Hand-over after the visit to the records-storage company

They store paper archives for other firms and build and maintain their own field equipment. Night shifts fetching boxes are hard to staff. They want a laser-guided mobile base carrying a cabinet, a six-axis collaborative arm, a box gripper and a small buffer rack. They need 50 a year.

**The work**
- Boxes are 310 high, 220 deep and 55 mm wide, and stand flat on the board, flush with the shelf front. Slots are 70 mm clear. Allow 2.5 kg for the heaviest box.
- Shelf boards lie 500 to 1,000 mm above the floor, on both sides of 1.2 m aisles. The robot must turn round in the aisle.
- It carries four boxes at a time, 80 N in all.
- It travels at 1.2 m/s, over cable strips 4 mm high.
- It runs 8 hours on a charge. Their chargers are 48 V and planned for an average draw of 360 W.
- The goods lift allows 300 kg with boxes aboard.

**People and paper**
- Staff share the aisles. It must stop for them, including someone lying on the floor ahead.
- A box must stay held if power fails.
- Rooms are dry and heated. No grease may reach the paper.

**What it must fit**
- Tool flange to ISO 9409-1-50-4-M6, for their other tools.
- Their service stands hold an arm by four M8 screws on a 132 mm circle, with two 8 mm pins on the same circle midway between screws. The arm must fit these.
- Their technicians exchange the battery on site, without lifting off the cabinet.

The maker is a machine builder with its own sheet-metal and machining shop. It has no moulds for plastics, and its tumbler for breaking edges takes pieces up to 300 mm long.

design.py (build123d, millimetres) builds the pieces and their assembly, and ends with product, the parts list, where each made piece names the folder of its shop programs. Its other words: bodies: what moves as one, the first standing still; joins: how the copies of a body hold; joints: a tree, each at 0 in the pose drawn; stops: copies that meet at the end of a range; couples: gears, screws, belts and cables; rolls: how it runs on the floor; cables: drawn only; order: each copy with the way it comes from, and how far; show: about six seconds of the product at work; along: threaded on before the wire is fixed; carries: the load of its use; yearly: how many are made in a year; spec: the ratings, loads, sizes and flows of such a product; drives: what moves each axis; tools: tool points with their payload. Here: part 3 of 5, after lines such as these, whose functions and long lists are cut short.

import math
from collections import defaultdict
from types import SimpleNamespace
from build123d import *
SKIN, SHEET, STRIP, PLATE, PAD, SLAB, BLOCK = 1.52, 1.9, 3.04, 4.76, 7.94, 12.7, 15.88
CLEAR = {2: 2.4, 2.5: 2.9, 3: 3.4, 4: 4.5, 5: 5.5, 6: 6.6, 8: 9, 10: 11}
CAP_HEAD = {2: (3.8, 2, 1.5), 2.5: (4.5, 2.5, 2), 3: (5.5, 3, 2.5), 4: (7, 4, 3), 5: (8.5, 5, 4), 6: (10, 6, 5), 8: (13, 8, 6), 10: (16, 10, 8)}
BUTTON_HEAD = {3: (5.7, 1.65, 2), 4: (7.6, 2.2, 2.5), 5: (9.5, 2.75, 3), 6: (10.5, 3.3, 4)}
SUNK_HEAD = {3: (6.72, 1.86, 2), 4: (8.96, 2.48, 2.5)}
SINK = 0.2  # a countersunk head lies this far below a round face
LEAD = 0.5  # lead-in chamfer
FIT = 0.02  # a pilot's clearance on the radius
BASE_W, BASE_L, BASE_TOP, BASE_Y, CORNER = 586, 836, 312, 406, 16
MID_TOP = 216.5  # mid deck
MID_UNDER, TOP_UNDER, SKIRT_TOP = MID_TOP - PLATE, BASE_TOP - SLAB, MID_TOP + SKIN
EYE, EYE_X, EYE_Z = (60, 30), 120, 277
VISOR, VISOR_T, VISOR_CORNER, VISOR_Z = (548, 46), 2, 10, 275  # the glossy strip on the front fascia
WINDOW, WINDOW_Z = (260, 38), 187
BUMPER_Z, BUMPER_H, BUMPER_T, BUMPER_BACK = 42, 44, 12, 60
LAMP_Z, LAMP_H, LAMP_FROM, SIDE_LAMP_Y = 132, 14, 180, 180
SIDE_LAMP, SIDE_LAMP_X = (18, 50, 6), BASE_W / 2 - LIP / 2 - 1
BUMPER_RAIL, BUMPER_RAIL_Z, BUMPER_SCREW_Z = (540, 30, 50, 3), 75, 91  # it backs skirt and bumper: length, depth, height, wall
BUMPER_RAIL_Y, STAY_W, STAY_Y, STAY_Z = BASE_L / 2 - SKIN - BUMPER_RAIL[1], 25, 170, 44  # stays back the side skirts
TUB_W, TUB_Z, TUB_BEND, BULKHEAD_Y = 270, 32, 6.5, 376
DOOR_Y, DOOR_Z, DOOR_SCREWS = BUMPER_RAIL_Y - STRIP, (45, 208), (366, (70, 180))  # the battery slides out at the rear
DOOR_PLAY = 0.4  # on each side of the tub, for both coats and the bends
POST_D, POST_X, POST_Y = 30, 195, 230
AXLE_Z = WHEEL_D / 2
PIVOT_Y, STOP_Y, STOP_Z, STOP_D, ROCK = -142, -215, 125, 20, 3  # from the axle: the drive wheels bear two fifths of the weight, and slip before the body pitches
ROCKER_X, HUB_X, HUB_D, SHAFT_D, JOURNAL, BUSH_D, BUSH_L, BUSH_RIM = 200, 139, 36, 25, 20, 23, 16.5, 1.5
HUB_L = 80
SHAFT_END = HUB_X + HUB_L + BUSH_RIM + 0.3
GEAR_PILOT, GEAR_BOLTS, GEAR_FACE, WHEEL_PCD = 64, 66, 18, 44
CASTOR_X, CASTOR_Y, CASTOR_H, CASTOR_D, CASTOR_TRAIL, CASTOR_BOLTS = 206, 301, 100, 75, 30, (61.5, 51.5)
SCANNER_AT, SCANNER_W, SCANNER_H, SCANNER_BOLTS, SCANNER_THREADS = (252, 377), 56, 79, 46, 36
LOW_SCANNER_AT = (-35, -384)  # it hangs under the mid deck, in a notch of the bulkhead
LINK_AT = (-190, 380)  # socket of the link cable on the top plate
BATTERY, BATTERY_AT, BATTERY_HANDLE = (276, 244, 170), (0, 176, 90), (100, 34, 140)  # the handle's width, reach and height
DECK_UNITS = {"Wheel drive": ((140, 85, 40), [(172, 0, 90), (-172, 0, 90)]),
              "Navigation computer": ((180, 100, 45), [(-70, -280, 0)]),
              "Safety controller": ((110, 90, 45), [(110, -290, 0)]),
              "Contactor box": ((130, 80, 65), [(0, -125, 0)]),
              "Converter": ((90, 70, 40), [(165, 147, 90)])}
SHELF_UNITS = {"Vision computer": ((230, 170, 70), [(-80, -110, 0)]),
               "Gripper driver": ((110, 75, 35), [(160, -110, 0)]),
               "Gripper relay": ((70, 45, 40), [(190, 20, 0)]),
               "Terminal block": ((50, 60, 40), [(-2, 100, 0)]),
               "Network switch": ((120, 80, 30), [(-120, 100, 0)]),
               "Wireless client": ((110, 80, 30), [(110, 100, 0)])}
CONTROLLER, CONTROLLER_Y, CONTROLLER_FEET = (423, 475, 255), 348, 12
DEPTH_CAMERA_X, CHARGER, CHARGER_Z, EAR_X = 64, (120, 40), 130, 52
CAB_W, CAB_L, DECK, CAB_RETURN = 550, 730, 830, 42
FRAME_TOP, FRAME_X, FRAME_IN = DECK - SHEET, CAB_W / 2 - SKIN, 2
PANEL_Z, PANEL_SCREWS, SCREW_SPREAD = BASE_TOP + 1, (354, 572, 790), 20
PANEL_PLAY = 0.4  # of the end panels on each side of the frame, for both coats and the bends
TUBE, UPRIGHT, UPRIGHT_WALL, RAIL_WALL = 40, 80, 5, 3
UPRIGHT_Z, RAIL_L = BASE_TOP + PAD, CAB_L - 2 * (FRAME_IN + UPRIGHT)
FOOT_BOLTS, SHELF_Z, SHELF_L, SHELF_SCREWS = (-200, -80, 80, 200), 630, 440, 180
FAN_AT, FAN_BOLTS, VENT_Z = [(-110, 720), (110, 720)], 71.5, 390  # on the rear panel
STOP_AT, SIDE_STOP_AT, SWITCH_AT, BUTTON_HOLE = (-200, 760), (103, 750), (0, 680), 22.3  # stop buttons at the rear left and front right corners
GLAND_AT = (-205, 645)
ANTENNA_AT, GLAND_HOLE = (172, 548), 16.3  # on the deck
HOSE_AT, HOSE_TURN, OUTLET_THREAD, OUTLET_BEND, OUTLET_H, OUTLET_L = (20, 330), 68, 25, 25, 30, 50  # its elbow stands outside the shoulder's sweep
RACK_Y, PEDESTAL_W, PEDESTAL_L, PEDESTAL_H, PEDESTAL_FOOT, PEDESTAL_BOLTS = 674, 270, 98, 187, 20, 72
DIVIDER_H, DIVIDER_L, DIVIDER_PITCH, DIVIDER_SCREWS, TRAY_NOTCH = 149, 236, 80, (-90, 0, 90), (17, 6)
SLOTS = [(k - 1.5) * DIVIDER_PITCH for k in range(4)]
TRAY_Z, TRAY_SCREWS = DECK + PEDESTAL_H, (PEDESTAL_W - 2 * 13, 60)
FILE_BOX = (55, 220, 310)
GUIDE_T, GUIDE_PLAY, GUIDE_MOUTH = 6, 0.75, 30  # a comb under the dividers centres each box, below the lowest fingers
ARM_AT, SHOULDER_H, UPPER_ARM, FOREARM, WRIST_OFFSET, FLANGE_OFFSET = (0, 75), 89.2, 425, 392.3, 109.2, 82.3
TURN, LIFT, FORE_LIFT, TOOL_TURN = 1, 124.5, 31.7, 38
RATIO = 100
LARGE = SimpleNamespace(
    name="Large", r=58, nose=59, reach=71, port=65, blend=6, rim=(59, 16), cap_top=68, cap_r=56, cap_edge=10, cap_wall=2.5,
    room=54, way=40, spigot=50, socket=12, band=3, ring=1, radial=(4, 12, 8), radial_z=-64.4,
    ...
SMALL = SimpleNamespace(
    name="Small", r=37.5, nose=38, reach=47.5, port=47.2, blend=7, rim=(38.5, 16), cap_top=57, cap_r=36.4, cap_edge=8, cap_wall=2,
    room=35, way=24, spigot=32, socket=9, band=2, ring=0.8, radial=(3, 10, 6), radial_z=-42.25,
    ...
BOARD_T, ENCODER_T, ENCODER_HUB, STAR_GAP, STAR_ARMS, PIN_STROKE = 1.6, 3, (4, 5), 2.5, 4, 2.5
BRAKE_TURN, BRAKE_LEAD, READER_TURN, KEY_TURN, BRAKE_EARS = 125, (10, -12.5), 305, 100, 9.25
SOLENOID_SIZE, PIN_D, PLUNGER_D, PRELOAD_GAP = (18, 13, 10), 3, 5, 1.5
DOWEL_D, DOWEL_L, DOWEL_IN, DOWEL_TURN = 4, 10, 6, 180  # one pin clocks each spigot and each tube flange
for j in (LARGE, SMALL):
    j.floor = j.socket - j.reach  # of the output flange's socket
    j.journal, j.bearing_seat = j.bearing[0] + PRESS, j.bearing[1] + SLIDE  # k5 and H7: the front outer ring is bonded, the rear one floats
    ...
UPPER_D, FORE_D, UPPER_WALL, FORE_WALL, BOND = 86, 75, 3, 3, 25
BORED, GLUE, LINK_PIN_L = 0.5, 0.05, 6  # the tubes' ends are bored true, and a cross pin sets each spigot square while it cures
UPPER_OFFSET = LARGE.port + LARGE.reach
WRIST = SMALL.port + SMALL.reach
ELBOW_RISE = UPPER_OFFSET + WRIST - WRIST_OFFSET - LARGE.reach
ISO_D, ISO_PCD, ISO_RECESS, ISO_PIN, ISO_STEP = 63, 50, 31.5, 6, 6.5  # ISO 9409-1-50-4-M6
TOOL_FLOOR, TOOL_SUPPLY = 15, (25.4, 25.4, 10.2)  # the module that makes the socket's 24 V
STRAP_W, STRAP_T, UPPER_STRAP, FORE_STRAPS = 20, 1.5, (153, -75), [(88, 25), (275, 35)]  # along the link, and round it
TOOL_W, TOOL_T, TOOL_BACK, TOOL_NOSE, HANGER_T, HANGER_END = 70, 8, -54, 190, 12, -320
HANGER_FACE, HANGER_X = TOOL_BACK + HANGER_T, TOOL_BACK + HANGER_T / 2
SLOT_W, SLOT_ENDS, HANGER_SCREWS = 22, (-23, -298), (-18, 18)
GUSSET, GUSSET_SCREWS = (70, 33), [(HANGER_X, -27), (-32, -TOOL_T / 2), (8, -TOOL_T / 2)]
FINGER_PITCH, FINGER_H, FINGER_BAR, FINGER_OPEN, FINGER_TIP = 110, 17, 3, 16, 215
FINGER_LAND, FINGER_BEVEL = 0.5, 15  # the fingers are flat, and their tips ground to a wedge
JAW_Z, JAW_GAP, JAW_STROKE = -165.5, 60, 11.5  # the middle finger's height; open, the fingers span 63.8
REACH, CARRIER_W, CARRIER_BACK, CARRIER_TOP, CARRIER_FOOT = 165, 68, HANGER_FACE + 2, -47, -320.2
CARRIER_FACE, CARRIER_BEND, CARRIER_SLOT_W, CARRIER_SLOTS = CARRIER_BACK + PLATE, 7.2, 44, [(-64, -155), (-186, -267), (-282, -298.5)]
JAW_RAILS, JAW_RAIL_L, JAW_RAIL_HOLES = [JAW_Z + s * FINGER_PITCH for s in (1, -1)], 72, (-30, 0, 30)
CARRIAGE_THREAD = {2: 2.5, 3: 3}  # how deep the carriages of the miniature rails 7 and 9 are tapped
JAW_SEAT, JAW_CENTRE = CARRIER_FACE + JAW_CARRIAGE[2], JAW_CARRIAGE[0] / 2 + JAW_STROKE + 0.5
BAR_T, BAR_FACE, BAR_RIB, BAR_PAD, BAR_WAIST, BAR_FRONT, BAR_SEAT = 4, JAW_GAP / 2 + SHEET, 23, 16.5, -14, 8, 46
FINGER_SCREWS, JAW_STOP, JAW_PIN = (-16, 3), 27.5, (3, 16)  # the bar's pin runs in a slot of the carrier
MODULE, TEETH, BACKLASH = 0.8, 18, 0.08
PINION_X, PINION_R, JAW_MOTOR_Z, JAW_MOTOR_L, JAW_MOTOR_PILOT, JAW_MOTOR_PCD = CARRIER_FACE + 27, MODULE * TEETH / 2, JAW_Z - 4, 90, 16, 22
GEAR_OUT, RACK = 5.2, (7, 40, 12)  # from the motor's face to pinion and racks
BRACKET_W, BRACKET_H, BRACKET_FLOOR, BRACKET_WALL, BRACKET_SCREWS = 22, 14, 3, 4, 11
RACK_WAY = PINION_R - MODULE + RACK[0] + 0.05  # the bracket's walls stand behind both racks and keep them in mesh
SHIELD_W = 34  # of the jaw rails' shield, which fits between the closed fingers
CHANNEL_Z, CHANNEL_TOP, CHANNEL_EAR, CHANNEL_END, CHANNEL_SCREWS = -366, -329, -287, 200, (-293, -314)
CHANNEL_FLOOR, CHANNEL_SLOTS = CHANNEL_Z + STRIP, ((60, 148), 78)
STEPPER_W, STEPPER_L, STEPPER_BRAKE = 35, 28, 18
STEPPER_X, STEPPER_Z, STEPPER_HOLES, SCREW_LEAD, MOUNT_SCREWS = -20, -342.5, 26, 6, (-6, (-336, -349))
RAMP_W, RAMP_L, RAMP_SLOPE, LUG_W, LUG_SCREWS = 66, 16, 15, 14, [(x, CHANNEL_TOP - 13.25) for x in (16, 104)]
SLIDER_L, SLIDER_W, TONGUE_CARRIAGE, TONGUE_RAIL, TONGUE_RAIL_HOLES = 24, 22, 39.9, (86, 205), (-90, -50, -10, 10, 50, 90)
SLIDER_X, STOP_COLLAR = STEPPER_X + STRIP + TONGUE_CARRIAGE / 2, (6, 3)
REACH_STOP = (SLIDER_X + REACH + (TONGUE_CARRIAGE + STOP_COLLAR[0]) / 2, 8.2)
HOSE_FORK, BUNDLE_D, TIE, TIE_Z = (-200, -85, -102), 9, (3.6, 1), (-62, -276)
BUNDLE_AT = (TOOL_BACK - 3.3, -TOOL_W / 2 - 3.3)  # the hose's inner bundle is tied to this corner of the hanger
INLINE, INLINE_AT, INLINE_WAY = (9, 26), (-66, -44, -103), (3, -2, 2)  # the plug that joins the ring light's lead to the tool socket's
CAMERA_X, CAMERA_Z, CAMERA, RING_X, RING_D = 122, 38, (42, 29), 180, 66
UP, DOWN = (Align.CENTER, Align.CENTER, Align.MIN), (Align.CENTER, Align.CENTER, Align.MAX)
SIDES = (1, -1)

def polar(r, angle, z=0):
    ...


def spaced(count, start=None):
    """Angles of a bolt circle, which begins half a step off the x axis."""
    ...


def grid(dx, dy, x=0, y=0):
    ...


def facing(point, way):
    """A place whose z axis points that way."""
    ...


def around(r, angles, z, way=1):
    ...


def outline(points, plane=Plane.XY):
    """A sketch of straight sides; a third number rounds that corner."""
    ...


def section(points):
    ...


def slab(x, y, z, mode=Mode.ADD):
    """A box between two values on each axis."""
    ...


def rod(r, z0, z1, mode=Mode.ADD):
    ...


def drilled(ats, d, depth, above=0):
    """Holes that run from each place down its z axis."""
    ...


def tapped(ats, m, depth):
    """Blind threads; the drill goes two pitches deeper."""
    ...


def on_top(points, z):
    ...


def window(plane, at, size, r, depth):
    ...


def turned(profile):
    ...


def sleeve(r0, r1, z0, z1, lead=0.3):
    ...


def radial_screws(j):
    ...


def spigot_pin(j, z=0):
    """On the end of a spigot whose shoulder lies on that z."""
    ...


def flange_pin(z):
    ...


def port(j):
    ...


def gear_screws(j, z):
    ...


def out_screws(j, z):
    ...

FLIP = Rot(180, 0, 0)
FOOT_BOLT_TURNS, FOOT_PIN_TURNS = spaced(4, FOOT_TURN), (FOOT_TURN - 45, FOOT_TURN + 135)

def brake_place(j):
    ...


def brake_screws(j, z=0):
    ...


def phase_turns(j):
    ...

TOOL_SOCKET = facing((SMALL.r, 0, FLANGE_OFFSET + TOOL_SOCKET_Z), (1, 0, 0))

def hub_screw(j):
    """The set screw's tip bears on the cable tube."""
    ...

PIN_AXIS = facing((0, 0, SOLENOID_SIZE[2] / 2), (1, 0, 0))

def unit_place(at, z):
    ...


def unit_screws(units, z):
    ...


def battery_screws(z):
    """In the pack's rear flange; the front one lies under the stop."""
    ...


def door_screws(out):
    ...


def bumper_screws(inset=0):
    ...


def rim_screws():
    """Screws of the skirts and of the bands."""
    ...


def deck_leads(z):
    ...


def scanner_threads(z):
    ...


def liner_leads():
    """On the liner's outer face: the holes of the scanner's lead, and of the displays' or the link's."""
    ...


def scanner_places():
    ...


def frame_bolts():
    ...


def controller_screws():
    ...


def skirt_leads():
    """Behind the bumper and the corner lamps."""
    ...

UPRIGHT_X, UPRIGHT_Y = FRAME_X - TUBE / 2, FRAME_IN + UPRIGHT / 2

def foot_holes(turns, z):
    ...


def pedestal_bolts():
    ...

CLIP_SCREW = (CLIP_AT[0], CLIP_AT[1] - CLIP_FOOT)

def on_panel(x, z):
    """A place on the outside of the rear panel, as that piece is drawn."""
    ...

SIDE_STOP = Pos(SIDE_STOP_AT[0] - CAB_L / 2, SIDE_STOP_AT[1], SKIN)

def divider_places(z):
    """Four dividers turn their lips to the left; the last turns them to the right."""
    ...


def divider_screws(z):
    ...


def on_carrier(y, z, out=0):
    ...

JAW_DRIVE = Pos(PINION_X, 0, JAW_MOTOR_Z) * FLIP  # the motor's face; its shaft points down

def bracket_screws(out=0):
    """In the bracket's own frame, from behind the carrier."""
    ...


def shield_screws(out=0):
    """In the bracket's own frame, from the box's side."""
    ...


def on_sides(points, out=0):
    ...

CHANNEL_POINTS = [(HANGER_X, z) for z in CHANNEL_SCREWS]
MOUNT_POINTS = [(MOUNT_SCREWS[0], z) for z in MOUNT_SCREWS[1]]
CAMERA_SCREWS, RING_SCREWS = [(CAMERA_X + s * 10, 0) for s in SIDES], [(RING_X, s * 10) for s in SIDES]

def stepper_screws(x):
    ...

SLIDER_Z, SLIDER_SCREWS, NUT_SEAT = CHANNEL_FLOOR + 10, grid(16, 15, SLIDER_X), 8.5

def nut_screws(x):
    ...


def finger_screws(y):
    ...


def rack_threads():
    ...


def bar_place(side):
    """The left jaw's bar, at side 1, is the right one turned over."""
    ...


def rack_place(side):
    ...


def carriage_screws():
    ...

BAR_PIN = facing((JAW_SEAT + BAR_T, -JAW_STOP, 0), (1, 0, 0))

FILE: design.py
def finger_blank():
    """Drawn flat; its heel butts on the bar's rib, which sets it square."""
    heel = JAW_SEAT + BAR_T
    with BuildPart() as blank:
        extrude(outline([(heel, -FINGER_H / 2), (FINGER_TIP, -FINGER_H / 2, 2), (FINGER_TIP, FINGER_H / 2, 2), (heel, FINGER_H / 2)]), amount=SHEET, dir=(0, 0, 1))
        window(Plane.XY, [((FINGER_OPEN + FINGER_TIP - FINGER_BAR) / 2, 0)], (FINGER_TIP - FINGER_BAR - FINGER_OPEN, FINGER_H - 2 * FINGER_BAR), 1.5, SHEET)
        drilled(on_top([(x, 0) for x in FINGER_SCREWS], SHEET), CLEAR[3], SHEET)
    return blank.part


def make_finger():
    blank, cut = finger_blank(), (SHEET - FINGER_LAND) / 2
    run = cut / math.tan(math.radians(FINGER_BEVEL))
    with BuildPart() as finger:
        add(blank)
        for face, land in ((0, cut), (SHEET, SHEET - cut)):
            extrude(outline([(FINGER_TIP - run, face), (FINGER_TIP, face), (FINGER_TIP, land)], Plane.XZ), amount=FINGER_H, both=True, mode=Mode.SUBTRACT)
    return finger.part


def jaw_motor_screws(z):
    return around(JAW_MOTOR_PCD / 2, spaced(4), z)


def make_jaw_motor_bracket():
    """A channel on the motor's face; the racks slide along its walls on a dry film."""
    with BuildPart() as bracket:
        slab((CARRIER_FACE - PINION_X, RACK_WAY + BRACKET_WALL), (-BRACKET_W / 2, BRACKET_W / 2), (0, BRACKET_H))
        slab((-RACK_WAY, RACK_WAY), (-BRACKET_W, BRACKET_W), (BRACKET_FLOOR, BRACKET_H), Mode.SUBTRACT)
        drilled([Pos(0, 0, BRACKET_FLOOR)], JAW_MOTOR_PILOT + FIT, BRACKET_FLOOR)
        drilled(jaw_motor_screws(BRACKET_FLOOR), 3.2, BRACKET_FLOOR)
        tapped(bracket_screws(), 3, 7)
        drilled(shield_screws(), 3, BRACKET_WALL)
    return bracket.part


def make_rail_shield():
    """It hides the jaws' greased rails from the box."""
    x, half = PINION_X + RACK_WAY + BRACKET_WALL, FINGER_PITCH + FINGER_H / 2
    with BuildPart() as shield:
        slab((x, x + VISOR_T), (-SHIELD_W / 2, SHIELD_W / 2), (JAW_Z - half, JAW_Z + half))
        drilled([JAW_DRIVE * at for at in shield_screws(VISOR_T)], CLEAR[3], VISOR_T)
    return shield.part


def pinion_profile():
    return [(3, 0, 0.3), (PINION_R + MODULE, 0), (PINION_R + MODULE, 6), (6, 6), (6, 12, 0.3), (3, 12)]


PINION_SCREW = facing((0, 5.5, 9), (0, 1, 0))


def make_pinion():
    base, root, tip = PINION_R * math.cos(math.radians(20)), PINION_R - 1.25 * MODULE, PINION_R + MODULE
    involute = lambda r: math.tan(math.acos(base / r)) - math.acos(base / r)
    half = lambda r: math.degrees((math.pi * MODULE - BACKLASH) / (4 * PINION_R) + involute(PINION_R) - involute(r))
    radii = [base + (tip + 0.1 - base) * k / 4 for k in range(5)]
    with BuildSketch() as gap:
        with BuildLine():
            flanks = [Spline(*[polar(r, s * (180 / TEETH - half(r)))[:2] for r in radii]) for s in SIDES]
            Polyline(flanks[0] @ 0, *[polar(root, s * (180 / TEETH - half(base)))[:2] for s in SIDES], flanks[1] @ 0)
            Polyline(flanks[0] @ 1, (tip + 1, 0), flanks[1] @ 1)
        make_face()
    with BuildPart() as pinion:
        revolve(section(pinion_profile()), Axis.Z)
        with BuildSketch():
            with PolarLocations(0, TEETH, 180 / TEETH):
                add(gap.sketch)
        extrude(amount=6, mode=Mode.SUBTRACT)
        drilled([PINION_SCREW], 3, 3.5, above=1)
    return pinion.part


RACK_GAPS = [k * math.pi * MODULE for k in range(-2, 8)]


def make_rack():
    """Its pitch line lies on the y axis, and the teeth point to -x."""
    slope, half = math.tan(math.radians(20)), (math.pi * MODULE + BACKLASH) / 4
    with BuildPart() as rack:
        slab((-MODULE, RACK[0] - MODULE), (BAR_FACE - RACK[1], BAR_FACE), (0, RACK[2]))
        for y in RACK_GAPS:
            extrude(outline([(x, y + s * (half - x * slope)) for x, s in ((-1.1 * MODULE, 1), (-1.1 * MODULE, -1), (1.25 * MODULE, -1), (1.25 * MODULE, 1))]),
                    amount=RACK[2], dir=(0, 0, 1), mode=Mode.SUBTRACT)
        tapped(rack_threads(), 3, 6)
    return rack.part


def make_camera_block():
    high = CAMERA_Z - CAMERA[1] / 2
    with BuildPart() as block:
        with BuildSketch():
            with Locations((CAMERA_X, 0)):
                RectangleRounded(30, 16, 2)
        extrude(amount=high)
        drilled(on_top(CAMERA_SCREWS, high), CLEAR[3], high)
    return block.part


# ---- Gripper: bought pieces
def guide_section(wide, high, play=0):
    w, n = wide / 2 + play, wide / 2 - 0.7 + play
    half = [(w, -play), (w, 0.45 * high), (n, 0.58 * high), (n, 0.68 * high), (w, 0.8 * high), (w, high + play)]
    return outline([*half, *[(-y, z) for y, z in half[::-1]]], Plane.YZ)


def guide_rail(wide, high, length, holes, m, sink):
    with BuildPart() as rail:
        extrude(guide_section(wide, high), amount=length / 2, both=True)
        drilled([Pos(x, 0, high) for x in holes], CLEAR[m], high)
        drilled([Pos(x, 0, high) for x in holes], CAP_HEAD[m][0] + 0.5, sink)
    return rail.part


def carriage(rail, size, gap, holes, m):
    with BuildPart() as block:
        slab((-size[0] / 2, size[0] / 2), (-size[1] / 2, size[1] / 2), (gap, size[2]))
        extrude(guide_section(*rail, 0.05), amount=size[0], both=True, mode=Mode.SUBTRACT)
        drilled(on_top(grid(*holes), size[2]), m, CARRIAGE_THREAD[m])
    return block.part


def make_jaw_motor():
    """From the back: brake, motor with its encoder, gearbox."""
    pilot = JAW_MOTOR_PILOT / 2
    with BuildPart() as motor:
        revolve(section([(0, -JAW_MOTOR_L), (13, -JAW_MOTOR_L, 1), (13, -71), (13.85, -71), (13.85, -33), (14, -33), (14, 0, 0.3), (pilot, 0), (pilot, 2, 0.3),
                         (3.05, 2), (3.05, -6), (0, -6)]), Axis.Z)
        drilled(jaw_motor_screws(0), 3, 5)
    return motor.part


def make_jaw_motor_shaft():
    with BuildPart() as shaft:
        rod(2.99, -5.9, 16)
        slab((-3, 3), (2.5, 3), (4, 16), Mode.SUBTRACT)
    return shaft.part


def make_stepper():
    with BuildPart() as motor:
        Box(STEPPER_W, STEPPER_W, STEPPER_L, align=DOWN)
        with Locations((0, 0, back := -STEPPER_L - STEPPER_BRAKE)):
            Box(STEPPER_W - 5, STEPPER_W - 5, STEPPER_BRAKE, align=UP)
        chamfer(motor.edges().filter_by(Axis.Z), 3)
        rod(11, 0, 2)
        rod(3.05, -STEPPER_L, 2, Mode.SUBTRACT)
        rod(4, back, back + 1.5, Mode.SUBTRACT)
        drilled([Pos(x, y, back) * FLIP for x, y in grid(21, 21)], 4.5, 1)  # the sunk screws of the brake's cover
        drilled(on_top(grid(STEPPER_HOLES, STEPPER_HOLES), 0), 3, 4)
    return motor.part


def make_lead_screw():
    with BuildPart() as screw:
        rod(3, -27, CHANNEL_END - STEPPER_X - 10)
    return screw.part


def make_lead_nut():
    with BuildPart() as nut:
        revolve(section([(3.03, -12), (4.2, -12), (4.2, 0), (10, 0), (10, 3), (3.03, 3)]), Axis.Z)
        drilled([Pos(0, s * 7, 3) for s in SIDES], CLEAR[3], 3)
    return nut.part


def make_camera():
    with BuildPart() as camera:
        Box(CAMERA[0], CAMERA[1], CAMERA[1])
        chamfer(camera.edges().filter_by(Axis.X), 2)
        with Locations(facing((CAMERA[0] / 2, 0, 0), (1, 0, 0))):
            rod(12.7, 0, 5)
            rod(15, 5, 32)
            rod(11, 29, 32, Mode.SUBTRACT)
        with Locations(facing((-CAMERA[0] / 2, 0, 0), (-1, 0, 0))):
            rod(6, 0, 14)  # plug
        drilled([Pos(x - CAMERA_X, y, -CAMERA[1] / 2) * FLIP for x, y in CAMERA_SCREWS], 3, 4)
    return camera.part


def make_ring_light():
    with BuildPart() as light:
        slab((-8, 8), (-16, 16), (-CAMERA_Z, 8 - RING_D / 2))
        add(facing((0, 0, 0), (1, 0, 0)) * turned(sleeve(19, RING_D / 2, -8, 8, 1.5)))
        drilled([Pos(0, y, -CAMERA_Z) * FLIP for _, y in RING_SCREWS], 3, 6)
    return light.part


def make_cable_tie():
    """Round the hanger's right leg and the bundle beside it."""
    centre, r = Vector(BUNDLE_AT), BUNDLE_D / 2 + 0.3
    leg = [Vector(TOOL_BACK, -SLOT_W / 2), Vector(HANGER_FACE, -SLOT_W / 2), Vector(HANGER_FACE, -TOOL_W / 2)]
    touch = lambda p, side: centre + (p - centre).normalized().rotate(Axis.Z, side * math.degrees(math.acos(r / (p - centre).length))) * r
    with BuildSketch() as inside:
        Polygon(touch(leg[0], 1), touch(leg[2], -1), *leg[::-1], align=None)
        with Locations(centre):
            Circle(r)
    with BuildPart() as tie:
        with BuildSketch():
            add(inside.sketch)
            offset(amount=TIE[1])
        extrude(amount=TIE[0] / 2, both=True)
        slab((TOOL_BACK - 5, TOOL_BACK), (-SLOT_W / 2 - 5, -SLOT_W / 2), (-TIE[0] / 2 - 1, TIE[0] / 2 + 1))  # its head
        extrude(inside.sketch, amount=TIE[0], both=True, mode=Mode.SUBTRACT)
    return tie.part


def make_inline_plug():
    r, half = INLINE[0] / 2, INLINE[1] / 2
    return turned([(2.1, -half), (r, -half, 1.5), (r, -1), (r - 0.5, -1), (r - 0.5, 0), (r, 0), (r, half, 1.5), (2.1, half)])


# ---- Standard fasteners
def hex_socket(key, top, depth):
    with BuildSketch(Plane.XY.offset(top)) as socket:
        RegularPolygon(key / 2, 6, major_radius=False)
    extrude(socket.sketch, amount=-depth, mode=Mode.SUBTRACT)


def screw(kind, m, length):
    shank = [(0, -length), (m / 2, -length, 0.12 * m)]
    with BuildPart() as bolt:
        if kind == "Cap":
            d, h, key = CAP_HEAD[m]
            revolve(section([*shank, (m / 2, 0), (d / 2, 0), (d / 2, h, 0.1 * h), (0, h)]), Axis.Z)
            hex_socket(key, h, 0.55 * h)
        elif kind == "Button":
            d, h, key = BUTTON_HEAD[m]
            with BuildSketch(Plane.XZ):
                with BuildLine():
                    Polyline((0.21 * d, h), (0, h), (0, -length), (0.38 * m, -length), (m / 2, 0.12 * m - length), (m / 2, 0), (d / 2, 0), (d / 2, 0.15 * h))
                    RadiusArc((d / 2, 0.15 * h), (0.21 * d, h), -0.6 * d)
                make_face()
            revolve(axis=Axis.Z)
            hex_socket(key, h, 0.6 * h)
        elif kind == "Countersunk":
            d, h, key = SUNK_HEAD[m]
            revolve(section([*shank, (m / 2, -h), (d / 2, 0), (0, 0)]), Axis.Z)
            hex_socket(key, 0, 0.65 * h)
        else:
            revolve(section([*shank, (m / 2, 0), (0, 0)]), Axis.Z)
            hex_socket(m / 2, 0, 0.4 * length)
    return bolt.part


def dowel(d, length):
    return turned([(0, 0), (d / 2, 0, min(0.1 * d, 0.6)), (d / 2, length, min(0.1 * d, 0.6)), (0, length)])


# ---- Where each copy stands, what it moves with, and how it goes in
# The screws of arm, gripper, wheels and castors go in with medium thread locker.
# Only the rail shield's two have a nylon patch instead, as thread locker can crack acrylic.
places, bodies, joins, order = defaultdict(list), defaultdict(list, frame=[]), [], []
joints, couples, stops, drives, fasteners = [], [], [], [], {}
X, Y, Z = Vector(1, 0, 0), Vector(0, 1, 0), Vector(0, 0, 1)
STANDARDS = {"Cap": "ISO4762", "Button": "ISO7380", "Countersunk": "ISO10642", "Set": "ISO4026"}


def xyz(v):
    return [round(c, 4) + 0.0 for c in v]


def spot(at, *point):
    return (at * Pos(*point)).position


def way(at, v=Z):
    return spot(at, *v) - at.position


def copy_of(name, at, body="frame"):
    places[name].append(at)
    bodies[body].append(copy := f"{name}-{len(places[name])}")
    return copy


def go(steps, copies, side=None, travel=200):
    steps.append({"put": list(copies)} if side is None else {"put": list(copies), "from": xyz(side), "travel": travel})


def put(steps, name, at, side=None, travel=200, body="frame", **held):
    """One copy, in a step of its own; held names its joins: weld=[...], glue=[...], press=[...]."""
    copy = copy_of(name, at, body)
    go(steps, [copy], side, travel)
    joins.extend([copy, other, kind] for kind, others in held.items() for other in others)
    return copy


def put_all(steps, name, ats, travel=40, body="frame"):
    """Copies that each come along their own axis; those from one side share a step."""
    sides = defaultdict(list)
    for at in ats:
        sides[tuple(xyz(way(at)))].append(copy_of(name, at, body))
    for side, copies in sides.items():
        go(steps, copies, side, travel)
    return [copy for copies in sides.values() for copy in copies]


def fasten(steps, kind, m, length, frame, ats, body="frame", sideways=None):
    """sideways: for screws under something, the move that brings the one at a place into the open."""
    name = f"{kind} screw M{m}x{length}"
    fasteners[name] = (kind, m, length)
    if sideways is None:
        return put_all(steps, name, [frame * at for at in ats], length + 12, body)
    for at in ats:
        steps.append({"put": [copy_of(name, frame * at, body)], "path": [xyz(way(frame * at) * (length + 6)), xyz(way(frame, sideways(at.position)))]})


def mount(steps, name, inner, side=None, travel=200):
    """What was built aside goes in as one."""
    steps.append({"group": name, "steps": inner})
    go(steps, ["@" + name], side, travel)


def hinge(name, on, moves, at, axis, **more):
    joints.append({"name": name, "type": "hinge", "on": on, "moves": moves, "at": xyz(at), "axis": xyz(axis), **more})


def slide(name, on, moves, at, axis, stroke, **more):
    joints.append({"name": name, "type": "slide", "on": on, "moves": moves, "at": xyz(at), "axis": xyz(axis), "range": [0, stroke], **more})


def stop(joint, at, a, b):
    stops.append({"joint": joint, "at": at, "between": [a, b]})


BASE = Pos(0, BASE_Y, 0)
HALVES = (BASE, BASE * Rot(0, 0, 180))

UPRIGHT_FLAT = Plane((0, 0, 0), (1, 0, 0), (0, -1, 0)).location  # stands a flat piece up: its y is z
rolling = []


def castor(steps, at, body):
    n = len(places["Castor top"]) + 1
    fork, wheel, hub = f"castor fork {n}", f"castor wheel {n}", at * facing((0, CASTOR_TRAIL, CASTOR_D / 2 - CASTOR_H), X)
    unit = [copy_of("Castor top", at, body), copy_of("Castor fork", at, fork), copy_of("Castor wheel", hub, wheel)]
    go(steps, unit, -Z, 120)
    fasten(steps, "Cap", 8, 12, at, [Pos(x, y, -2.5) * FLIP for x, y in grid(*CASTOR_BOLTS)], body)
    hinge(f"castor swivel {n}", body, fork, at.position, Z)
    hinge(f"castor roll {n}", fork, wheel, hub.position, X)
    rolling.append([f"castor roll {n}", unit[2]])


def build_base():
    chassis = []
    tub = put(chassis, "Tub", BASE)
    for name, y in (("Bulkhead", -BULKHEAD_Y), ("Battery stop", BATTERY_AT[1] - BATTERY[0] / 2)):
        put(chassis, name, BASE * Pos(0, y, 0) * UPRIGHT_FLAT, Z, 220, weld=[tub])
    shaft = put(chassis, "Cross shaft", BASE * facing((0, PIVOT_Y, AXLE_Z), X), X, 450, weld=[tub])
    bar = put(chassis, "Stop bar", BASE * facing((0, STOP_Y, STOP_Z), X), X, 450, weld=[tub])
    for s, turn in zip(SIDES, (0, 180)):
        side = BASE * Pos(0, CASTOR_Y, 0) * Rot(0, 0, turn)
        shelf = put(chassis, "Castor shelf", side * Pos(CASTOR_X, 0, CASTOR_H), X * s, weld=[tub])
        put(chassis, "Castor rib", side * Pos(0, PLATE / 2, 0) * UPRIGHT_FLAT, X * s, weld=[tub, shelf])
    rail = put(chassis, "Bumper rail", BASE, -Y, 60, weld=[tub])
    for half in HALVES:
        for s in SIDES:
            put(chassis, "Skirt stay", half * Pos(0, s * STAY_Y, STAY_Z), way(half, X), 60, weld=[tub])
    deck = put(chassis, "Mid deck", BASE * Pos(0, 0, MID_UNDER), Z, weld=[tub])
    for x, y in grid(2 * POST_X, 2 * POST_Y):
        put(chassis, "Post", BASE * Pos(x, y, MID_TOP), Z, weld=[deck])
    liners = [put(chassis, "Slot liner", half * Pos(0, 0, MID_TOP), Z, weld=[deck]) for half in HALVES]  # stitch welds
    mount(order, "chassis", chassis)
    lining = skirt_leads()[0] * Pos(0, 0, -SKIN - BUMPER_RAIL[1]) * FLIP
    put(order, "Rail grommet", BASE * lining, Y, 35, press=[rail])
    for at in deck_leads(MID_TOP):
        put(order, "Mid deck grommet", BASE * at, Z, 30, snap=[deck])
    for half, liner in zip(HALVES, liners):
        for at in [half * Pos(0, 0, MID_TOP) * at for at in liner_leads()]:
            put(order, "Liner grommet", at, way(at), 30, snap=[liner])
    for s, name in zip(SIDES, ("left", "right")):
        body, wheel, out, steps = f"{name} rocker", f"{name} wheel", X * s, []
        flat = Plane((s * (ROCKER_X + SLAB / 2) - SLAB / 2, 0, 0), Y, X).location
        pad, pivot = BASE * Pos(s * CASTOR_X, -CASTOR_Y, CASTOR_H), BASE * facing((s * HUB_X, PIVOT_Y, AXLE_Z), out)
        axle = BASE * Plane((s * ROCKER_X, 0, AXLE_Z), Y * s, out).location
        arm = put(steps, "Rocker", BASE * flat, body=body)
        hub = put(steps, "Rocker hub", pivot, out, body=body, weld=[arm])
        put(steps, "Castor pad", pad, -Z, body=body, weld=[arm])
        put(steps, "Rocker bush", pivot, -out, 40, body, press=[hub])
        put(steps, "Rocker bush", pivot * Pos(0, 0, HUB_L) * FLIP, out, 40, body, press=[hub])
        castor(steps, pad, body)
        motor = [copy_of("Wheel gearmotor", axle, body), copy_of("Wheel gearmotor output", axle, wheel)]
        go(steps, motor, -out)
        fasten(steps, "Cap", 8, 25, axle, on_top(grid(GEAR_BOLTS, GEAR_BOLTS), SLAB), body)
        tyre = put(steps, "Drive wheel", axle, out, body=wheel)
        fasten(steps, "Cap", 6, 25, axle, around(WHEEL_PCD / 2, spaced(6), GEAR_FACE + 14), wheel)
        mount(order, body, steps, out, 320)
        end = BASE * facing((s * SHAFT_END, PIVOT_Y, AXLE_Z), out)
        put(order, "Shaft washer", end, out, 40)
        fasten(order, "Cap", 8, 16, end, [Pos(0, 0, 2)])
        hinge(body, "frame", body, pivot.position, X, range=[-ROCK, ROCK], holds_by="load")  # it follows an uneven floor
        for end in (-ROCK, ROCK):
            stop(body, end, arm, bar)
        hinge(wheel, body, wheel, axle.position, X)
        drives.append({"joint": wheel, "by": motor, "rated": 24, "peak": 60, "speed": 860, "brake": True})
        rolling.insert(0, [wheel, tyre])
        castor(order, BASE * Pos(s * CASTOR_X, CASTOR_Y, CASTOR_H), "frame")
    pack = BASE * unit_place(BATTERY_AT, TUB_Z + PLATE)
    put(order, "Battery", pack, Y, 420)
    fasten(order, "Button", 4, 6, pack, battery_screws(2))
    hatch = []
    door = put(hatch, "Battery door", BASE)
    put(hatch, "Bumper rail", HALVES[1], Y, 60, weld=[door])
    mount(order, "battery door", hatch, Y, 80)
    fasten(order, "Button", 4, 8, BASE, door_screws(DOOR_PLAY + STRIP))
    for name, (size, ats) in DECK_UNITS.items():
        put_all(order, name, [BASE * unit_place(at, MID_TOP) for at in ats], 120)
    fasten(order, "Button", 4, 6, BASE, unit_screws(DECK_UNITS, MID_TOP + 2))
    low = BASE * Pos(*LOW_SCANNER_AT, MID_UNDER)
    put(order, "Laser scanner", low * FLIP, -Y, 80)
    fasten(order, "Button", 4, 10, low, scanner_threads(PLATE))
    for half, (name, x, y, z, m) in zip(HALVES, (("Depth camera", DEPTH_CAMERA_X, BULKHEAD_Y + PLATE, WINDOW_Z, 4), ("Charging contacts", 0, DOOR_Y + STRIP, CHARGER_Z, 3))):
        at = half * Pos(x, -y, z) * UPRIGHT_FLAT
        put(order, name, at, way(at), 80)
        fasten(order, "Button", m, 8, at, [Pos(s * EAR_X, 0, 4) for s in SIDES])
    front, outside = [], BASE * Pos(0, -BASE_L / 2, 0) * UPRIGHT_FLAT
    skirt = put(front, "Front skirt", BASE)
    put(front, "Camera window", outside * Pos(0, WINDOW_Z, 0), Y, 40, glue=[skirt])
    for turn in (0, 180):
        put(front, "Corner lamp", BASE * Pos(0, 0, LAMP_Z + LAMP_H / 2) * Rot(0, turn, 0), -Y, 60, glue=[skirt])
    mount(order, "front skirt", front, -Y, 100)
    skirts = [skirt, put(order, "Rear skirt", HALVES[1], Y, 100)]
    for half in HALVES:
        side = put(order, "Side skirt", half, way(half, X), 100)
        put(order, "Side edge", half * Pos(0, 0, BUMPER_Z), way(half, X), 100, glue=[side])  # on adhesive tape
        for s in SIDES:
            put(order, "Side lamp", half * Pos(SIDE_LAMP_X, s * SIDE_LAMP_Y, SKIRT_TOP), Z, 100, glue=[side])
    fasten(order, "Button", 4, 6, BASE, on_top(rim_screws(), SKIRT_TOP))
    for half, skirt in zip(HALVES, skirts):
        fasten(order, "Button", 4, 6, half, bumper_screws())
        put(order, "Bumper", half * Pos(0, 0, BUMPER_Z), way(half, -Y), 100, glue=[skirt])  # on adhesive tape
    top = []
    put(top, "Top plate", BASE * Pos(0, 0, TOP_UNDER))
    for at in scanner_places():
        put(top, "Laser scanner", BASE * at, -Z, 100)
        fasten(top, "Cap", 4, 10, BASE * at, [Pos(s * SCANNER_BOLTS / 2, s * SCANNER_BOLTS / 2, 4) for s in SIDES])
    fascia = put(top, "Front fascia", BASE, -Z, 100)
    put(top, "Rear fascia", HALVES[1], -Z, 100)
    for half in HALVES:
        put(top, "Side band", half, -Z, 100)
    fasten(top, "Button", 4, 8, BASE, [Pos(x, y, TOP_UNDER - SKIN) * FLIP for x, y in rim_screws()])
    for s in SIDES:
        put(top, "Eye display", outside * Pos(s * EYE_X, EYE_Z, 0), Y, 30, glue=[fascia])
    put(top, "Visor", outside * Pos(0, VISOR_Z, 0), -Y, 30, glue=[fascia])
    mount(order, "top of the base", top, Z, 150)
    fasten(order, "Cap", 8, 25, BASE, on_top(grid(2 * POST_X, 2 * POST_Y), BASE_TOP))


MIDDLE = Pos(0, CAB_L / 2, 0)
REAR = Pos(0, CAB_L, 0) * Rot(0, 0, 180)
SHELF = MIDDLE * Pos(0, 0, SHELF_Z)
OUTLET = Pos(*HOSE_AT, DECK) * Rot(0, 0, HOSE_TURN)


def build_cabinet():
    frame, uprights = [], {}
    for y in (UPRIGHT_Y, CAB_L - UPRIGHT_Y):
        trestle = []
        bar = put(trestle, "Foot bar", Pos(0, y, BASE_TOP))
        for s, turn in zip(SIDES, (0, 180)):
            uprights[s, y] = put(trestle, "Frame upright", Pos(s * UPRIGHT_X, y, UPRIGHT_Z) * Rot(0, 0, turn), Z, weld=[bar])
        frame.append((y, trestle))
    (near, front), (far, rear) = frame
    rails = {(s, z): copy_of("Frame rail", MIDDLE * Pos(s * UPRIGHT_X, 0, z - TUBE / 2) * UPRIGHT_FLAT) for s in SIDES for z in (SHELF_Z, FRAME_TOP)}
    go(front, rails.values(), Y)
    mount(front, "rear trestle", rear, Y)
    joins.extend([rail, uprights[s, y], "weld"] for (s, z), rail in rails.items() for y in (near, far))
    plate = put(front, "Arm plate", Pos(0, 0, FRAME_TOP - BLOCK), Z, weld=[c for s in SIDES for c in (uprights[s, near], rails[s, FRAME_TOP])])
    put(front, "Rack plate", Pos(0, 0, FRAME_TOP - PAD), Z, weld=[c for s in SIDES for c in (uprights[s, far], rails[s, FRAME_TOP])])
    mount(order, "cabinet frame", front, Z)
    fasten(order, "Cap", 10, 20, Pos(), on_top(frame_bolts(), UPRIGHT_Z))
    order.append({"put": [copy_of("Arm controller", Pos(0, CONTROLLER_Y, BASE_TOP))], "path": [[0, 0, 25], [0, -700, 0]]})
    fasten(order, "Cap", 6, 25, Pos(), on_top(controller_screws(), BASE_TOP + CONTROLLER_FEET))
    shelf = []
    put(shelf, "Equipment shelf", SHELF)
    for name, (size, ats) in SHELF_UNITS.items():
        put_all(shelf, name, [SHELF * unit_place(at, STRIP) for at in ats], 100)
    fasten(shelf, "Button", 3, 5, SHELF, unit_screws(SHELF_UNITS, STRIP + 2))
    order.extend([{"group": "equipment shelf", "steps": shelf}, {"put": ["@equipment shelf"], "path": [[0, 0, 10], [600, 0, 0]]}])
    fasten(order, "Button", 3, 6, SHELF, on_top(grid(2 * UPRIGHT_X, 2 * SHELF_SCREWS), STRIP), sideways=lambda p: X * p.X)
    put(order, "Front panel", Pos(), -Y)
    back = []
    put(back, "Rear panel", REAR)
    for at in FAN_AT:
        put(back, "Fan", REAR * on_panel(*at) * Pos(0, 0, -SKIN - 25), -Y, 60)
        fasten(back, "Button", 4, 12, REAR * on_panel(*at), [Pos(s * FAN_BOLTS / 2, s * FAN_BOLTS / 2) for s in SIDES])
    for name, at in (("Stop button", STOP_AT), ("Main switch", SWITCH_AT), ("Cable gland", GLAND_AT)):
        put(back, name, REAR * on_panel(*at), Y, 70)
        put(back, "Gland nut" if name == "Cable gland" else "Switch nut", REAR * on_panel(*at) * Pos(0, 0, -SKIN) * FLIP, -Y, 70)
    mount(order, "rear panel", back, Y)
    put(order, "Cable gland", BASE * Pos(*LINK_AT, BASE_TOP), Z, 40)
    side, (right, left) = [], [MIDDLE * Plane((s * FRAME_X, 0, 0), Y * s, X * s).location for s in SIDES]
    put(side, "Right panel", right)
    put(side, "Stop button", right * SIDE_STOP, X, 70)
    put(side, "Switch nut", right * SIDE_STOP * Pos(0, 0, -SKIN) * FLIP, -X, 70)
    mount(order, "right panel", side, X)
    put(order, "Side panel", left, -X)
    rows = [(near + SCREW_SPREAD, 0), (near - SCREW_SPREAD, PANEL_PLAY), (far + SCREW_SPREAD, PANEL_PLAY), (far - SCREW_SPREAD, 0)]
    fasten(order, "Button", 5, 8, Pos(), [facing((s * (CAB_W / 2 + play), y, z), X * s) for s in SIDES for y, play in rows for z in PANEL_SCREWS])
    for at in foot_holes(FOOT_PIN_TURNS, DECK - 12):
        put(order, "Foot pin", at, Z, 40, press=[plate])
    deck = []
    put(deck, "Deck", Pos(0, 0, FRAME_TOP))
    for name, nut, at in (("Hose elbow", "Elbow nut", OUTLET), ("Antenna", "Gland nut", Pos(*ANTENNA_AT, DECK))):
        put(deck, name, at, Z, 40)
        put(deck, nut, at * Pos(0, 0, -SHEET) * FLIP, -Z, 40)
    mount(order, "deck", deck, Z)
    put(order, "Hose clip", Pos(*CLIP_SCREW, DECK), Z, 40)
    fasten(order, "Button", 5, 12, Pos(), on_top([CLIP_SCREW], DECK + 2))


def build_rack():
    pedestal, foot = [], Pos(0, RACK_Y, DECK)
    face = put(pedestal, "Pedestal face", foot * Pos(0, SHEET - PEDESTAL_L / 2, 0) * UPRIGHT_FLAT)
    sides = [put(pedestal, "Pedestal side", foot * Rot(0, 0, turn), Y, weld=[face]) for turn in (0, 180)]
    put(pedestal, "Pedestal face", foot * Pos(0, PEDESTAL_L / 2, 0) * UPRIGHT_FLAT, Y, weld=sides)
    mount(order, "pedestal", pedestal, Z)
    fasten(order, "Cap", 5, 12, Pos(), on_top(pedestal_bolts(), DECK + STRIP))
    tray = Pos(0, RACK_Y, TRAY_Z)
    put(order, "Tray", tray, Z)
    fasten(order, "Countersunk", 3, 6, tray, on_top(grid(*TRAY_SCREWS), STRIP - SINK))
    guide = put(order, "Box guide", tray * Pos(0, 0, STRIP), Z)
    for at in divider_places(STRIP + GUIDE_T):
        put(order, "Divider", tray * at, Z)
        fasten(order, "Button", 3, 16, tray * at, divider_screws(SHEET))
    for name, x in (("left box", SLOTS[0]), ("right box", SLOTS[-1])):  # each stands in its slot of the guide, and pulls right out of it
        box = put(order, "File box", at := tray * Pos(x, (FILE_BOX[1] - DIVIDER_L) / 2, STRIP), Z, 200, name)
        slide(name, "frame", name, at.position, -Y, REACH, comes_out=True)
        stop(name, 0, box, guide)


# The six joints, each with its cap at +z and its port at +x
ALONG, SIDEWAYS = Vector(polar(1, TURN)), Vector(polar(1, TURN + 90))
UPPER, FORE = (ALONG * math.cos(math.radians(a)) + Z * math.sin(math.radians(a)) for a in (LIFT, FORE_LIFT))
J1 = Plane((*ARM_AT, DECK + SHOULDER_H), SIDEWAYS, Z).location
J2 = Plane(J1.position + SIDEWAYS * UPPER_OFFSET, UPPER, SIDEWAYS).location
J3 = Plane(J2.position + UPPER * UPPER_ARM, -UPPER, SIDEWAYS).location
ELBOW = Plane(J3.position - SIDEWAYS * LARGE.reach, FORE, -SIDEWAYS).location
J4 = Plane(spot(ELBOW, FOREARM, 0, ELBOW_RISE), -FORE, -SIDEWAYS).location
J5 = Plane(J4.position + SIDEWAYS * WRIST, -SIDEWAYS, -ALONG).location
J6 = Plane(J5.position + ALONG * WRIST, -ALONG, Z).location
TOOL = Pos(J6.position - Z * FLANGE_OFFSET) * Rot(0, 0, TOOL_TURN)
FOOT = Pos(*ARM_AT, DECK)
LINKS = ["frame", "shoulder", "upper arm", "forearm", "wrist 1", "wrist 2", "tool"]


def over(j, shoulder):
    """The place of an output flange whose socket takes the spigot on that shoulder."""
    return shoulder * Pos(0, 0, j.reach)


AXES = [("base", LARGE, "Base housing", J1, over(LARGE, FOOT * Pos(0, 0, SHOULDER_H - LARGE.reach)), TURN),
        ("shoulder", LARGE, "Arm housing", J2, over(LARGE, J1 * port(LARGE)), -LIFT),
        ("elbow", LARGE, "Arm housing", J3, over(LARGE, ELBOW * FLIP), LIFT - FORE_LIFT),
        ("wrist 1", SMALL, "Wrist housing", J4, over(SMALL, J5 * port(SMALL)), 90 - FORE_LIFT),
        ("wrist 2", SMALL, "Wrist housing", J5, over(SMALL, J6 * port(SMALL)), -90),
        ("wrist 3", SMALL, "Wrist housing", J6, over(SMALL, TOOL * Pos(0, 0, FLANGE_OFFSET - SMALL.reach)), TOOL_TURN - TURN)]


def sides_of(n):
    """The links that carry joint n's housing and its output; the first two joints stand on their outputs."""
    return (LINKS[n + 1], LINKS[n]) if n < 2 else (LINKS[n], LINKS[n + 1])


def pinned(steps, at, host, body):
    put(steps, "Joint pin", at * Pos(0, 0, -DOWEL_IN), way(at), 20, body, press=[host])


def cross_pinned(steps, ats, tube, body):
    for at in ats:
        put(steps, "Link pin", at * Pos(0, 0, -LINK_PIN_L - SINK), way(at), 20, body, glue=[tube])


def module(n):
    name, j, casting, at, out_at, angle = AXES[n]
    (held, out), spin, pin, up, steps = sides_of(n), f"{name} rotor", f"{name} brake", way(at), []
    piece, far = lambda what: f"{j.name} {what}", 2.5 * j.r

    def bearing(steps, z, side):
        """It is pressed onto the bare shaft by its inner ring."""
        rings = [copy_of(piece("bearing outer ring"), at * Pos(0, 0, z), held), copy_of(piece("bearing inner ring"), at * Pos(0, 0, z), spin)]
        go(steps, rings, side, far)
        joins.append([rings[1], shaft, "press"])
        return rings[0]

    case = put(steps, casting, at, body=held)
    pinned(steps, at * port(j) * (flange_pin(0) if casting == "Arm housing" else spigot_pin(j)), case, held)
    put(steps, piece("shaft seal"), at * Pos(0, 0, j.web - j.bearing[2] - j.seal[1] - 0.5), up, far, held, press=[case])
    stack = [copy_of(piece("stator"), at, held), copy_of(piece("windings"), at, held)]
    go(steps, stack, up, far)
    joins.append([stack[0], case, "glue"])
    turning = []
    shaft = put(turning, piece("rotor shaft"), at, body=spin)
    put(turning, piece("tube seal"), at * Pos(0, 0, j.gear_top - j.spline + 0.5 + LEAD), -up, 20, spin, press=[shaft])
    magnets = put(turning, piece("rotor"), at, up, far, spin, glue=[shaft])
    joins.append([bearing(turning, j.web - j.bearing[2], -up), case, "glue"])
    bearing(turning, j.recess, up)
    mount(steps, spin, turning, up, far)
    put(steps, piece("preload washer"), at * Pos(0, 0, j.preload_seat - PRELOAD_GAP), up, far, held)
    rear = []
    flange = put(rear, piece("rear flange"), at, body=held)
    bushes = put_all(rear, piece("lead bush"), [at * p for p in around(j.lead_r, phase_turns(j), j.dome)], 20, held)
    joins.extend([bush, flange, "glue"] for bush in bushes)
    mount(steps, f"{name} rear flange", rear, up, far)
    put_all(steps, f"Standoff M3x{j.standoffs[0]}", [at * p for p in around(*j.posts, j.sleeve + j.flange)], far, held)
    gear = [copy_of(piece("output bearing outer ring"), at, held), copy_of(piece("circular spline"), at, held), copy_of(piece("output bearing inner ring"), out_at, out),
            copy_of(piece("flexspline"), out_at, out), copy_of(piece("wave generator"), at, spin)]
    go(steps, gear, -up, far)
    joins.append([gear[4], shaft, "glue"])  # retaining compound; the flats carry the torque
    m, length = j.gear_screws[:2]
    fasten(steps, "Cap", m, length, at, gear_screws(j, j.face + 0.8 + m), held)
    output = []
    hub = put(output, piece("output flange"), out_at, body=out)
    put(output, piece("cable tube"), out_at, up, far, out, glue=[hub])
    mount(steps, f"{name} output", output, -up, far)
    fasten(steps, "Cap", *j.out_screws[:2], out_at, out_screws(j, j.floor), out)
    put(steps, piece("brake spacer"), at, up, far, spin)
    washer = put(steps, piece("wave spring"), at * Pos(0, 0, j.spacer_top), up, far, spin)
    star = put(steps, piece("star wheel"), at * Pos(0, 0, j.star_z), up, far, f"{name} star")
    put(steps, piece("circlip"), at * Pos(0, 0, j.star_z + SHEET), up, far, spin, snap=[shaft])
    put(steps, piece("motor encoder ring"), at * Pos(0, 0, j.clip_top), up, far, spin, glue=[shaft])
    brake = [copy_of("Brake solenoid", at * brake_place(j), held), copy_of("Brake pin", at * brake_place(j), pin)]
    go(steps, brake, up, far)
    fasten(steps, "Cap", 2.5, 6, at, brake_screws(j, 2), held)
    card, reader = [], at * Rot(0, 0, READER_TURN) * Pos(j.encoder + 0.3, 0, j.board)
    board = put(card, piece("drive board"), at * Pos(0, 0, j.board), body=held)
    put(card, "Motor read head", reader * FLIP, -up, 20, held, solder=[board])
    put(card, "Output read head", reader * Pos(0, 0, BOARD_T), up, 20, held, solder=[board])
    put(card, piece("tail bush"), at, up, 20, held, glue=[board])
    for plugs in zip(j.power_turns, j.data_turns):
        for what, r, turn in zip((piece("power plug"), "Data plug"), (j.power_r, j.data_r), plugs):
            put(card, what, at * Rot(0, 0, turn) * Pos(r, 0, j.board + BOARD_T), up, 20, held, solder=[board])
    mount(steps, f"{name} board", card, up, far)
    put_all(steps, f"Standoff M3x{j.standoffs[1]}", [at * p for p in around(*j.posts, j.board + BOARD_T)], far, held)
    put(steps, piece("output encoder ring"), disc := at * Rot(0, 0, KEY_TURN) * Pos(0, 0, j.reader), up, far, out)  # it comes off to free the board
    fasten(steps, "Set", 3, ENCODER_HUB[0], disc, [hub_screw(j)], out)

    hinge(name, LINKS[n], LINKS[n + 1], at.position, up, range=[-360 - angle, 360 - angle])
    hinge(spin, held, spin, at.position, up)
    hinge(f"{name} clutch", spin, f"{name} star", at.position, up, holds_by=[washer, star])  # it holds 2.4 or 0.4 N m at the rotor, and slips when the pin stops a rotor that still turns
    couples.append({"follows": spin, "drive": name, "ratio": RATIO if n < 2 else -RATIO, "between": [gear[4], gear[3]], "unit": True})
    rated, peak = (87, 150) if j is LARGE else (10, 28)  # the reducer's rating, and the controller's limit
    drives.append({"joint": name, "by": [stack[0], magnets], "rated": rated, "peak": peak, "speed": 180, "brake": True})
    slide(pin, held, pin, (at * brake_place(j) * PIN_AXIS).position, way(at * brake_place(j), -X), PIN_STROKE)  # drawn with the power on
    for end in (0, PIN_STROKE):
        stop(pin, end, *brake[::-1])
    drives.append({"joint": pin, "by": brake, "rated": 2, "peak": 4, "speed": 700})
    return steps


def seal_gap(steps, j, at, body):
    """The radial screws of a spigot joint, and the band that is stretched over them."""
    fasten(steps, "Countersunk", *j.radial[:2], at, radial_screws(j), body)
    steps.append({"put": [band := copy_of(f"{j.name} band", at, body)], "in_place": "wound"})  # a closed ring that waits on the housing and is slid across
    seat = next(name for name in (f"{j.name} output flange", "Forearm end ring") if at in places[name])
    joins.append([band, f"{seat}-{places[seat].index(at) + 1}", "press"])


INLINE_PLACE = facing(INLINE_AT, INLINE_WAY)


def build_tool():
    body, steps, head, frame = "tool", [], [], []
    ahead, left = way(TOOL, X), way(TOOL, Y)
    flange = put(steps, "Tool flange", TOOL, body=body)
    pinned(steps, TOOL * spigot_pin(SMALL, FLANGE_OFFSET - SMALL.reach), flange, body)
    put(steps, "Tool supply", TOOL * Pos(0, 0, TOOL_FLOOR), Z, 60, body, glue=[flange])
    put(steps, "Tool socket", TOOL * TOOL_SOCKET, ahead, 40, body)
    top = []
    plate = put(top, "Tool plate", TOOL, body=body)
    put(top, "Centring ring", TOOL, Z, 40, body, glue=[plate])
    put(top, "Tool pin", TOOL * Pos(ISO_PCD / 2, 0, -TOOL_T), Z, 40, body, press=[plate])
    put(top, "Camera block", TOOL, Z, 40, body)
    put(top, "Camera", TOOL * Pos(CAMERA_X, 0, CAMERA_Z), Z, 60, body)
    fasten(top, "Cap", 3, 35, TOOL, [Pos(x, y, -TOOL_T) * FLIP for x, y in CAMERA_SCREWS], body)
    put(top, "Ring light", TOOL * Pos(RING_X, 0, CAMERA_Z), ahead, 60, body)
    fasten(top, "Cap", 3, 12, TOOL, [Pos(x, y, -TOOL_T) * FLIP for x, y in RING_SCREWS], body)
    mount(steps, "tool plate", top, -Z, 100)
    fasten(steps, "Button", 6, 16, TOOL, around(ISO_PCD / 2, spaced(4), -TOOL_T, -1), body)

    rider, jaws, runners = "carrier", ("left jaw", "right jaw"), {}
    carrier = put(head, "Jaw carrier", TOOL, body=rider)
    for z in JAW_RAILS:
        rail = copy_of("Jaw rail", TOOL * on_carrier(0, z), rider)
        runners[z] = [copy_of("Jaw carriage", TOOL * on_carrier(s * JAW_CENTRE, z), jaw) for s, jaw in zip(SIDES, jaws)]
        go(head, [rail, *runners[z]], ahead, 40)
        fasten(head, "Cap", 2, 6, TOOL, [on_carrier(0, z, 2.5)], rider)
        fasten(head, "Cap", 2, 6, TOOL, [on_carrier(y, z, 2.5) for y in JAW_RAIL_HOLES if y], rider)
        head[-1]["aside"] = {runner: xyz(left * -s * 11) for s, runner in zip(SIDES, runners[z])}
    drive, hub = [], TOOL * JAW_DRIVE * Pos(0, 0, GEAR_OUT)
    put(drive, "Jaw motor bracket", TOOL * JAW_DRIVE, body=rider)
    motor = [copy_of("Jaw motor", TOOL * JAW_DRIVE, rider), copy_of("Jaw motor shaft", TOOL * JAW_DRIVE, "pinion")]
    go(drive, motor, Z, 60)
    fasten(drive, "Button", 3, 6, TOOL * JAW_DRIVE, jaw_motor_screws(BRACKET_FLOOR), rider)
    pinion = put(drive, "Pinion", hub, -Z, 60, "pinion")
    fasten(drive, "Set", 3, 3, hub, [PINION_SCREW], "pinion")
    mount(head, "jaw drive", drive, ahead, 60)
    fasten(head, "Button", 3, 10, TOOL * JAW_DRIVE, bracket_screws(PLATE), rider)
    turn = math.degrees(JAW_STROKE / PINION_R)
    slide("reach", body, rider, spot(TOOL, SLIDER_X, 0, SLIDER_Z), ahead, REACH)
    hinge("grip", rider, "pinion", hub.position, Z, range=[0, turn])
    drives.append({"joint": "grip", "by": motor, "rated": 0.6, "peak": 1.2, "speed": 330, "brake": True})
    for s, jaw in zip(SIDES, jaws):
        comb, at = [], TOOL * bar_place(s)
        bar = put(comb, "Jaw bar", at, body=jaw)
        pin = put(comb, "Jaw stop pin", at * BAR_PIN * FLIP, -ahead, 30, jaw, press=[bar])
        for k in (-1, 0, 1):
            put(comb, "Finger", at * Pos(0, -JAW_GAP / 2, k * FINGER_PITCH) * UPRIGHT_FLAT, left * -s, 30, jaw)
        fasten(comb, "Button", 3, 6, at, finger_screws(JAW_GAP / 2), jaw)
        mount(head, jaw, comb, ahead, 80)
        fasten(head, "Cap", 2, 6, at, carriage_screws(), jaw)
        slide(jaw, rider, jaw, spot(TOOL, JAW_SEAT, 0, JAW_Z), left * -s, JAW_STROKE)
        for end in (0, JAW_STROKE):
            stop(jaw, end, pin, carrier)
    for s, jaw in zip(SIDES, jaws):  # each rack is laid against its wall on a feeler, and then screwed fast
        rack = put(head, "Rack", at := TOOL * rack_place(s), -Z, 40, jaw)
        fasten(head, "Button", 3, 8, at, [p * Pos(0, 0, BAR_T) for p in rack_threads()], jaw)
        couples.append({"follows": jaw, "drive": "grip", "ratio": JAW_STROKE / turn, "between": [rack, pinion]})

    pusher, rail_screws = [], on_top([(TONGUE_RAIL[0] + x, 0) for x in TONGUE_RAIL_HOLES], CHANNEL_FLOOR + 3)
    put(frame, "Foot channel", TOOL, body=body)
    runner = copy_of("Tongue carriage", TOOL * Pos(SLIDER_X, 0, CHANNEL_FLOOR), rider)
    go(frame, [copy_of("Tongue rail", TOOL * Pos(TONGUE_RAIL[0], 0, CHANNEL_FLOOR), body), runner], Z, 80)
    fasten(frame, "Cap", 3, 6, TOOL, rail_screws[1:], body)
    fasten(frame, "Cap", 3, 6, TOOL, rail_screws[:1], body)
    frame[-1]["aside"] = {runner: xyz(ahead * TONGUE_CARRIAGE)}
    collar = put(frame, "Stop collar", TOOL * Pos(*REACH_STOP, CHANNEL_FLOOR), Z, 60, body)
    fasten(frame, "Cap", 3, 6, TOOL, on_top([REACH_STOP], CHANNEL_FLOOR + STOP_COLLAR[1]), body)
    axis = lambda x: TOOL * Plane((x, 0, STEPPER_Z), Y, X).location
    stepper = [copy_of("Stepper", axis(STEPPER_X), body), copy_of("Lead screw", axis(STEPPER_X), "lead screw")]
    go(pusher, stepper)
    wall = put(pusher, "Stepper mount", TOOL, ahead, 240, body)
    fasten(pusher, "Button", 3, 6, TOOL, stepper_screws(STEPPER_X + STRIP), body)
    put(pusher, "Slider", TOOL, ahead, 220, rider)
    nut = put(pusher, "Lead nut", axis(SLIDER_X + SLIDER_L / 2), ahead, 220, rider)
    fasten(pusher, "Button", 3, 8, TOOL, nut_screws(SLIDER_X + SLIDER_L / 2 + 3), rider)
    mount(frame, "reach drive", pusher, Z, 100)
    fasten(frame, "Button", 3, 6, TOOL, on_sides(MOUNT_POINTS, STRIP), body)
    put(frame, "Tongue", TOOL, Z, 60, body)
    fasten(frame, "Button", 3, 6, TOOL, on_sides(LUG_SCREWS, STRIP), body)
    mount(frame, "jaw head", head, Z, 60)
    fasten(frame, "Cap", 3, 40, TOOL, on_top(SLIDER_SCREWS, CARRIER_FOOT + PLATE), rider, lambda p: X * 260)
    put(frame, "Rail shield", TOOL, ahead, 240, rider)
    fasten(frame, "Button", 3, 5, TOOL * JAW_DRIVE, shield_screws(VISOR_T), rider)
    hanger = put(frame, "Hanger", TOOL, -ahead, 60, body)
    fasten(frame, "Button", 4, 12, TOOL, on_sides(CHANNEL_POINTS, STRIP), body)
    mount(steps, "hanger", frame, -Z, 100)
    fasten(steps, "Cap", 4, 16, TOOL, on_top([(HANGER_X, y) for y in HANGER_SCREWS], 0), body)
    for s in SIDES:
        put(steps, "Gusset", TOOL * Pos(0, s * (TOOL_W + STRIP) / 2 + STRIP / 2, 0) * UPRIGHT_FLAT, left * s, 40, body)
    fasten(steps, "Button", 3, 8, TOOL, on_sides(GUSSET_SCREWS, STRIP), body)
    for z in TIE_Z:
        steps.append({"put": [tie := copy_of("Cable tie", TOOL * Pos(0, 0, z), body)], "in_place": "tied"})
        joins.append([tie, hanger, "tie"])
    put(steps, "Inline plug", TOOL * INLINE_PLACE, -left, 60, body)
    hinge("lead screw", body, "lead screw", axis(STEPPER_X).position, ahead)
    couples.append({"follows": "lead screw", "drive": "reach", "ratio": -360 / SCREW_LEAD, "between": [stepper[1], nut], "unit": True})
    drives.append({"joint": "reach", "by": stepper, "rated": 40, "peak": 50, "speed": 60, "brake": True})
    stop("reach", 0, runner, wall)
    stop("reach", REACH, runner, collar)
    return steps


def strap_place(joint, axis, along, turn):
    """A strap so far along a link's tube; the hose lies that many degrees below the side of the caps of wrist 1."""
    below = axis.cross(SIDEWAYS).normalized()
    return Plane(joint + axis * along, below * -math.sin(math.radians(turn)) - SIDEWAYS * math.cos(math.radians(turn)), axis).location

STRAPS = [("Upper arm strap", "upper arm", UPPER_D, strap_place(J2.position, UPPER, *UPPER_STRAP)),
          *[("Forearm strap", "forearm", FORE_D, strap_place(spot(ELBOW, 0, 0, ELBOW_RISE), FORE, *at)) for at in FORE_STRAPS]]
